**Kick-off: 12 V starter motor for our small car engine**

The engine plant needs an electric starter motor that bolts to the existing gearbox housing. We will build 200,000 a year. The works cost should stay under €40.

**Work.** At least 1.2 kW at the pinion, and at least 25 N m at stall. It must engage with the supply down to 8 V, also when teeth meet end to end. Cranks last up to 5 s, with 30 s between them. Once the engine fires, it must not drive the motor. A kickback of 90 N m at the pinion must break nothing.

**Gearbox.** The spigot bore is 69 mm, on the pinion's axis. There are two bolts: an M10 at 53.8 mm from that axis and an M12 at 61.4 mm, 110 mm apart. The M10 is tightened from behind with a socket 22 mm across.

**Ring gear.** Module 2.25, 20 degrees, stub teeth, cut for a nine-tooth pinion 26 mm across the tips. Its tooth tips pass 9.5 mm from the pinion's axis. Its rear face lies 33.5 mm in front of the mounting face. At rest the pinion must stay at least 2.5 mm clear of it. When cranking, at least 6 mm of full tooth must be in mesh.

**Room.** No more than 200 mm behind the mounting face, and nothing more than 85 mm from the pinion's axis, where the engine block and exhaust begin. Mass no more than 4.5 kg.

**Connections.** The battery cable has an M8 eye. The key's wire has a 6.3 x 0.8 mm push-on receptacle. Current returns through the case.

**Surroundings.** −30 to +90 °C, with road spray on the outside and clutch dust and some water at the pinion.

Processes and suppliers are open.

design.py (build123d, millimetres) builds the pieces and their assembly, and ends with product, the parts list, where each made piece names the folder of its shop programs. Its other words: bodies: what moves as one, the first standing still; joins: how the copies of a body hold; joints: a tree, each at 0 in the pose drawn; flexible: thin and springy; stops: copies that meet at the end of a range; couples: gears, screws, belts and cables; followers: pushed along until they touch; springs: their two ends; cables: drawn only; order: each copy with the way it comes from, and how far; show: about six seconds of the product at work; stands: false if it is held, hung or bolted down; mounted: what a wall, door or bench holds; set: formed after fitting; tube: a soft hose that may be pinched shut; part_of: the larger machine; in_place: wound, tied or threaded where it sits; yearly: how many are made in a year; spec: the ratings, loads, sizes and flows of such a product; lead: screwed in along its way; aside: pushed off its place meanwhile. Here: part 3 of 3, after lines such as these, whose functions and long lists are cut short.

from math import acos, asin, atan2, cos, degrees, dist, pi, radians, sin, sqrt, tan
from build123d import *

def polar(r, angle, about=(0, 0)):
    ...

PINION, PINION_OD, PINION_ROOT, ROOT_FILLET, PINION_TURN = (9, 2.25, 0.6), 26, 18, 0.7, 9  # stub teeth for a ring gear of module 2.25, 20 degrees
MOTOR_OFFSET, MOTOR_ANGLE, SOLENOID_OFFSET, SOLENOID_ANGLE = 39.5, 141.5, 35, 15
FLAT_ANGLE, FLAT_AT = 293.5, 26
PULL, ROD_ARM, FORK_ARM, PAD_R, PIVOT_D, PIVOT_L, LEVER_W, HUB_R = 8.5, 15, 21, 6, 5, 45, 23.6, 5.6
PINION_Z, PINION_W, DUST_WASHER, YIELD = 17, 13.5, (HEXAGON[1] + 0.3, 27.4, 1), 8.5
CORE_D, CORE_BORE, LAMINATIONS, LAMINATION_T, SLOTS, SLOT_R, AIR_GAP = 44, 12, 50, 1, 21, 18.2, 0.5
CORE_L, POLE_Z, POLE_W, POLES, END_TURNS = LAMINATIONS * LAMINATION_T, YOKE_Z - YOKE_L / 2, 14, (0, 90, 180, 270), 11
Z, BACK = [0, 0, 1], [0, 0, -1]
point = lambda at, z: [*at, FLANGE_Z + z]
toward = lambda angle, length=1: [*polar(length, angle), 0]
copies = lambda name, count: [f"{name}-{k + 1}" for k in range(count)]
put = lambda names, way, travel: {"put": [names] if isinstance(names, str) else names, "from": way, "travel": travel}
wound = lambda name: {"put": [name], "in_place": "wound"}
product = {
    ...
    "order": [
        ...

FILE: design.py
        # the pinion is held back, and a forked anvil slides in over the nose's rim to carry the collar
        {**put("Dust cap-1", Z, 10), "aside": {name: [0, 0, 0.5 - YIELD] for name in ("Pinion-1", "Dust washer-1")}},
        {"group": "switch", "steps": [
            {"put": ["Fixed core-1"]}, put(copies("Lead sleeve", 2), BACK, 10), put("Plunger spring-1", Z, 25), put("Contact rod-1", Z, 50),
            put("Rod clip-1", toward(SOLENOID_ANGLE + 180), 10),
            *[put(name, BACK, 25) for name in ("Contact spring-1", "Contact bush-1", "Contact ring-1", "Insulating washer-1")],
            put("Rod clip-2", toward(SOLENOID_ANGLE + 180), 10), put("Guide tube-1", Z, 30),
            {"group": "coil", "steps": [{"put": ["Bobbin-1"]}, wound("Pull winding-1"), wound("Hold winding-1")]}, put("@coil", Z, 45)]},
        {"group": "cap", "steps": [
            {"put": ["Solenoid cap-1"]}, put("Blade-1", BACK, 10), put("Blade rivet-1", Z, 40), put(copies("Terminal stud", 2), Z, 55), put(copies("Stud seal", 2), BACK, 22),
            put(["Stud washer-1", "Motor tag-1"], BACK, 20), put(copies("Stud nut", 2), BACK, 20), put("Cap seal-1", Z, 5)]},
        {"group": "solenoid", "steps": [{"put": ["Solenoid can-1"]}, put("Can flange-1", Z, 10), put("@switch", BACK, 55), put("@cap", BACK, 30)]},
        put("Can gasket-1", BACK, 25), put("@solenoid", BACK, 25), put(copies("Solenoid screw", 3), BACK, 110),

        # the laminations are stacked on a mandrel that keeps their slots in line; the hairpins are pushed through and twisted
        {"group": "armature", "steps": [
            {"put": ["Armature shaft-1"]}, *[put(name, BACK, 95) for name in copies("Lamination", LAMINATIONS)],
            put("Slot liners-1", BACK, 95), {"put": ["Armature winding-1"], "in_place": "threaded"},
            put("Commutator-1", BACK, 35), put(["Motor bearing inner-2", "Motor bearing outer-2"], BACK, 15)]},
        put("@armature", BACK, 140),
        {"group": "field", "steps": [{"put": ["Yoke-1"]}, *[step for k, angle in enumerate(POLES, 1) for step in (
            {"group": f"pole {k}", "steps": [{"put": [f"Pole shoe-{k}"]}, put(f"Field coil-{k}", toward(angle), 20)]},
            put(f"@pole {k}", BACK, 80), put(f"Pole screw-{k}", toward(angle), 15))]]},
        put("@field", BACK, 110),
        {"group": "brushes", "steps": [
            {"put": ["Brush plate-1"]}, put("Brush holder-1", Z, 10),
            *[step for k, angle in enumerate(POLES, 1) for step in (
                put(f"Brush spring-{k}", Z, 20), {"put": [f"Brush-{k}"], "path": [toward(angle, -8), [0, 0, 25]]})],
            put("Brush lid-1", Z, 10), put(copies("Holder rivet", 2), Z, 25)]},
        put("@brushes", BACK, 35),  # off a sleeve that holds the brushes back; they are wired in the open
        put("Grommet-1", BACK, 15), put("End cover-1", BACK, 35), put(copies("Holder screw", 2), BACK, 15),
        put(copies("Through bolt", 2), BACK, 190),
        put("Cable eye-1", BACK, 20), put(copies("Spring washer", 2), BACK, 20), put(copies("Cable nut", 2), BACK, 20),
    ],
    "spec": {
        # 1400 W is the output, at some 350 A through the studs; the blade feeds only the solenoid, 42 A to pull and 11 A to hold
        "volts": 12, "watts": 1400, "size": [None, None, 220], "grams": 3800,
        "mates": [["Drive housing-1", "holes 110"], ["Terminal stud-1", "M8"]],
        "loads": [{"joint": "overrun", "newton_metres": 28},  # at stall; the ring gear lies on the side of the nose's flat
                  {"on": "Pinion-1", "newtons": 2650, "way": toward(FLAT_ANGLE + 110), "at": point(polar(PINION[0] * PINION[1] / 2, FLAT_ANGLE), PINION_Z + PINION_W / 2)}],
        "work": [{"drive": "pull", "by": "motor", "out": "throw", "travel": 11, "newtons": 30, "rated": 230}],
    },
    "show": [
        {"move": {"pull": PULL}, "seconds": 0.8},
        {"move": {"motor": 3600}, "seconds": 3, "steady": True},
        {"move": {"overrun": 1080}, "seconds": 1.2, "steady": True},
        {"move": {"pull": 0}, "seconds": 0.8},
    ],
}
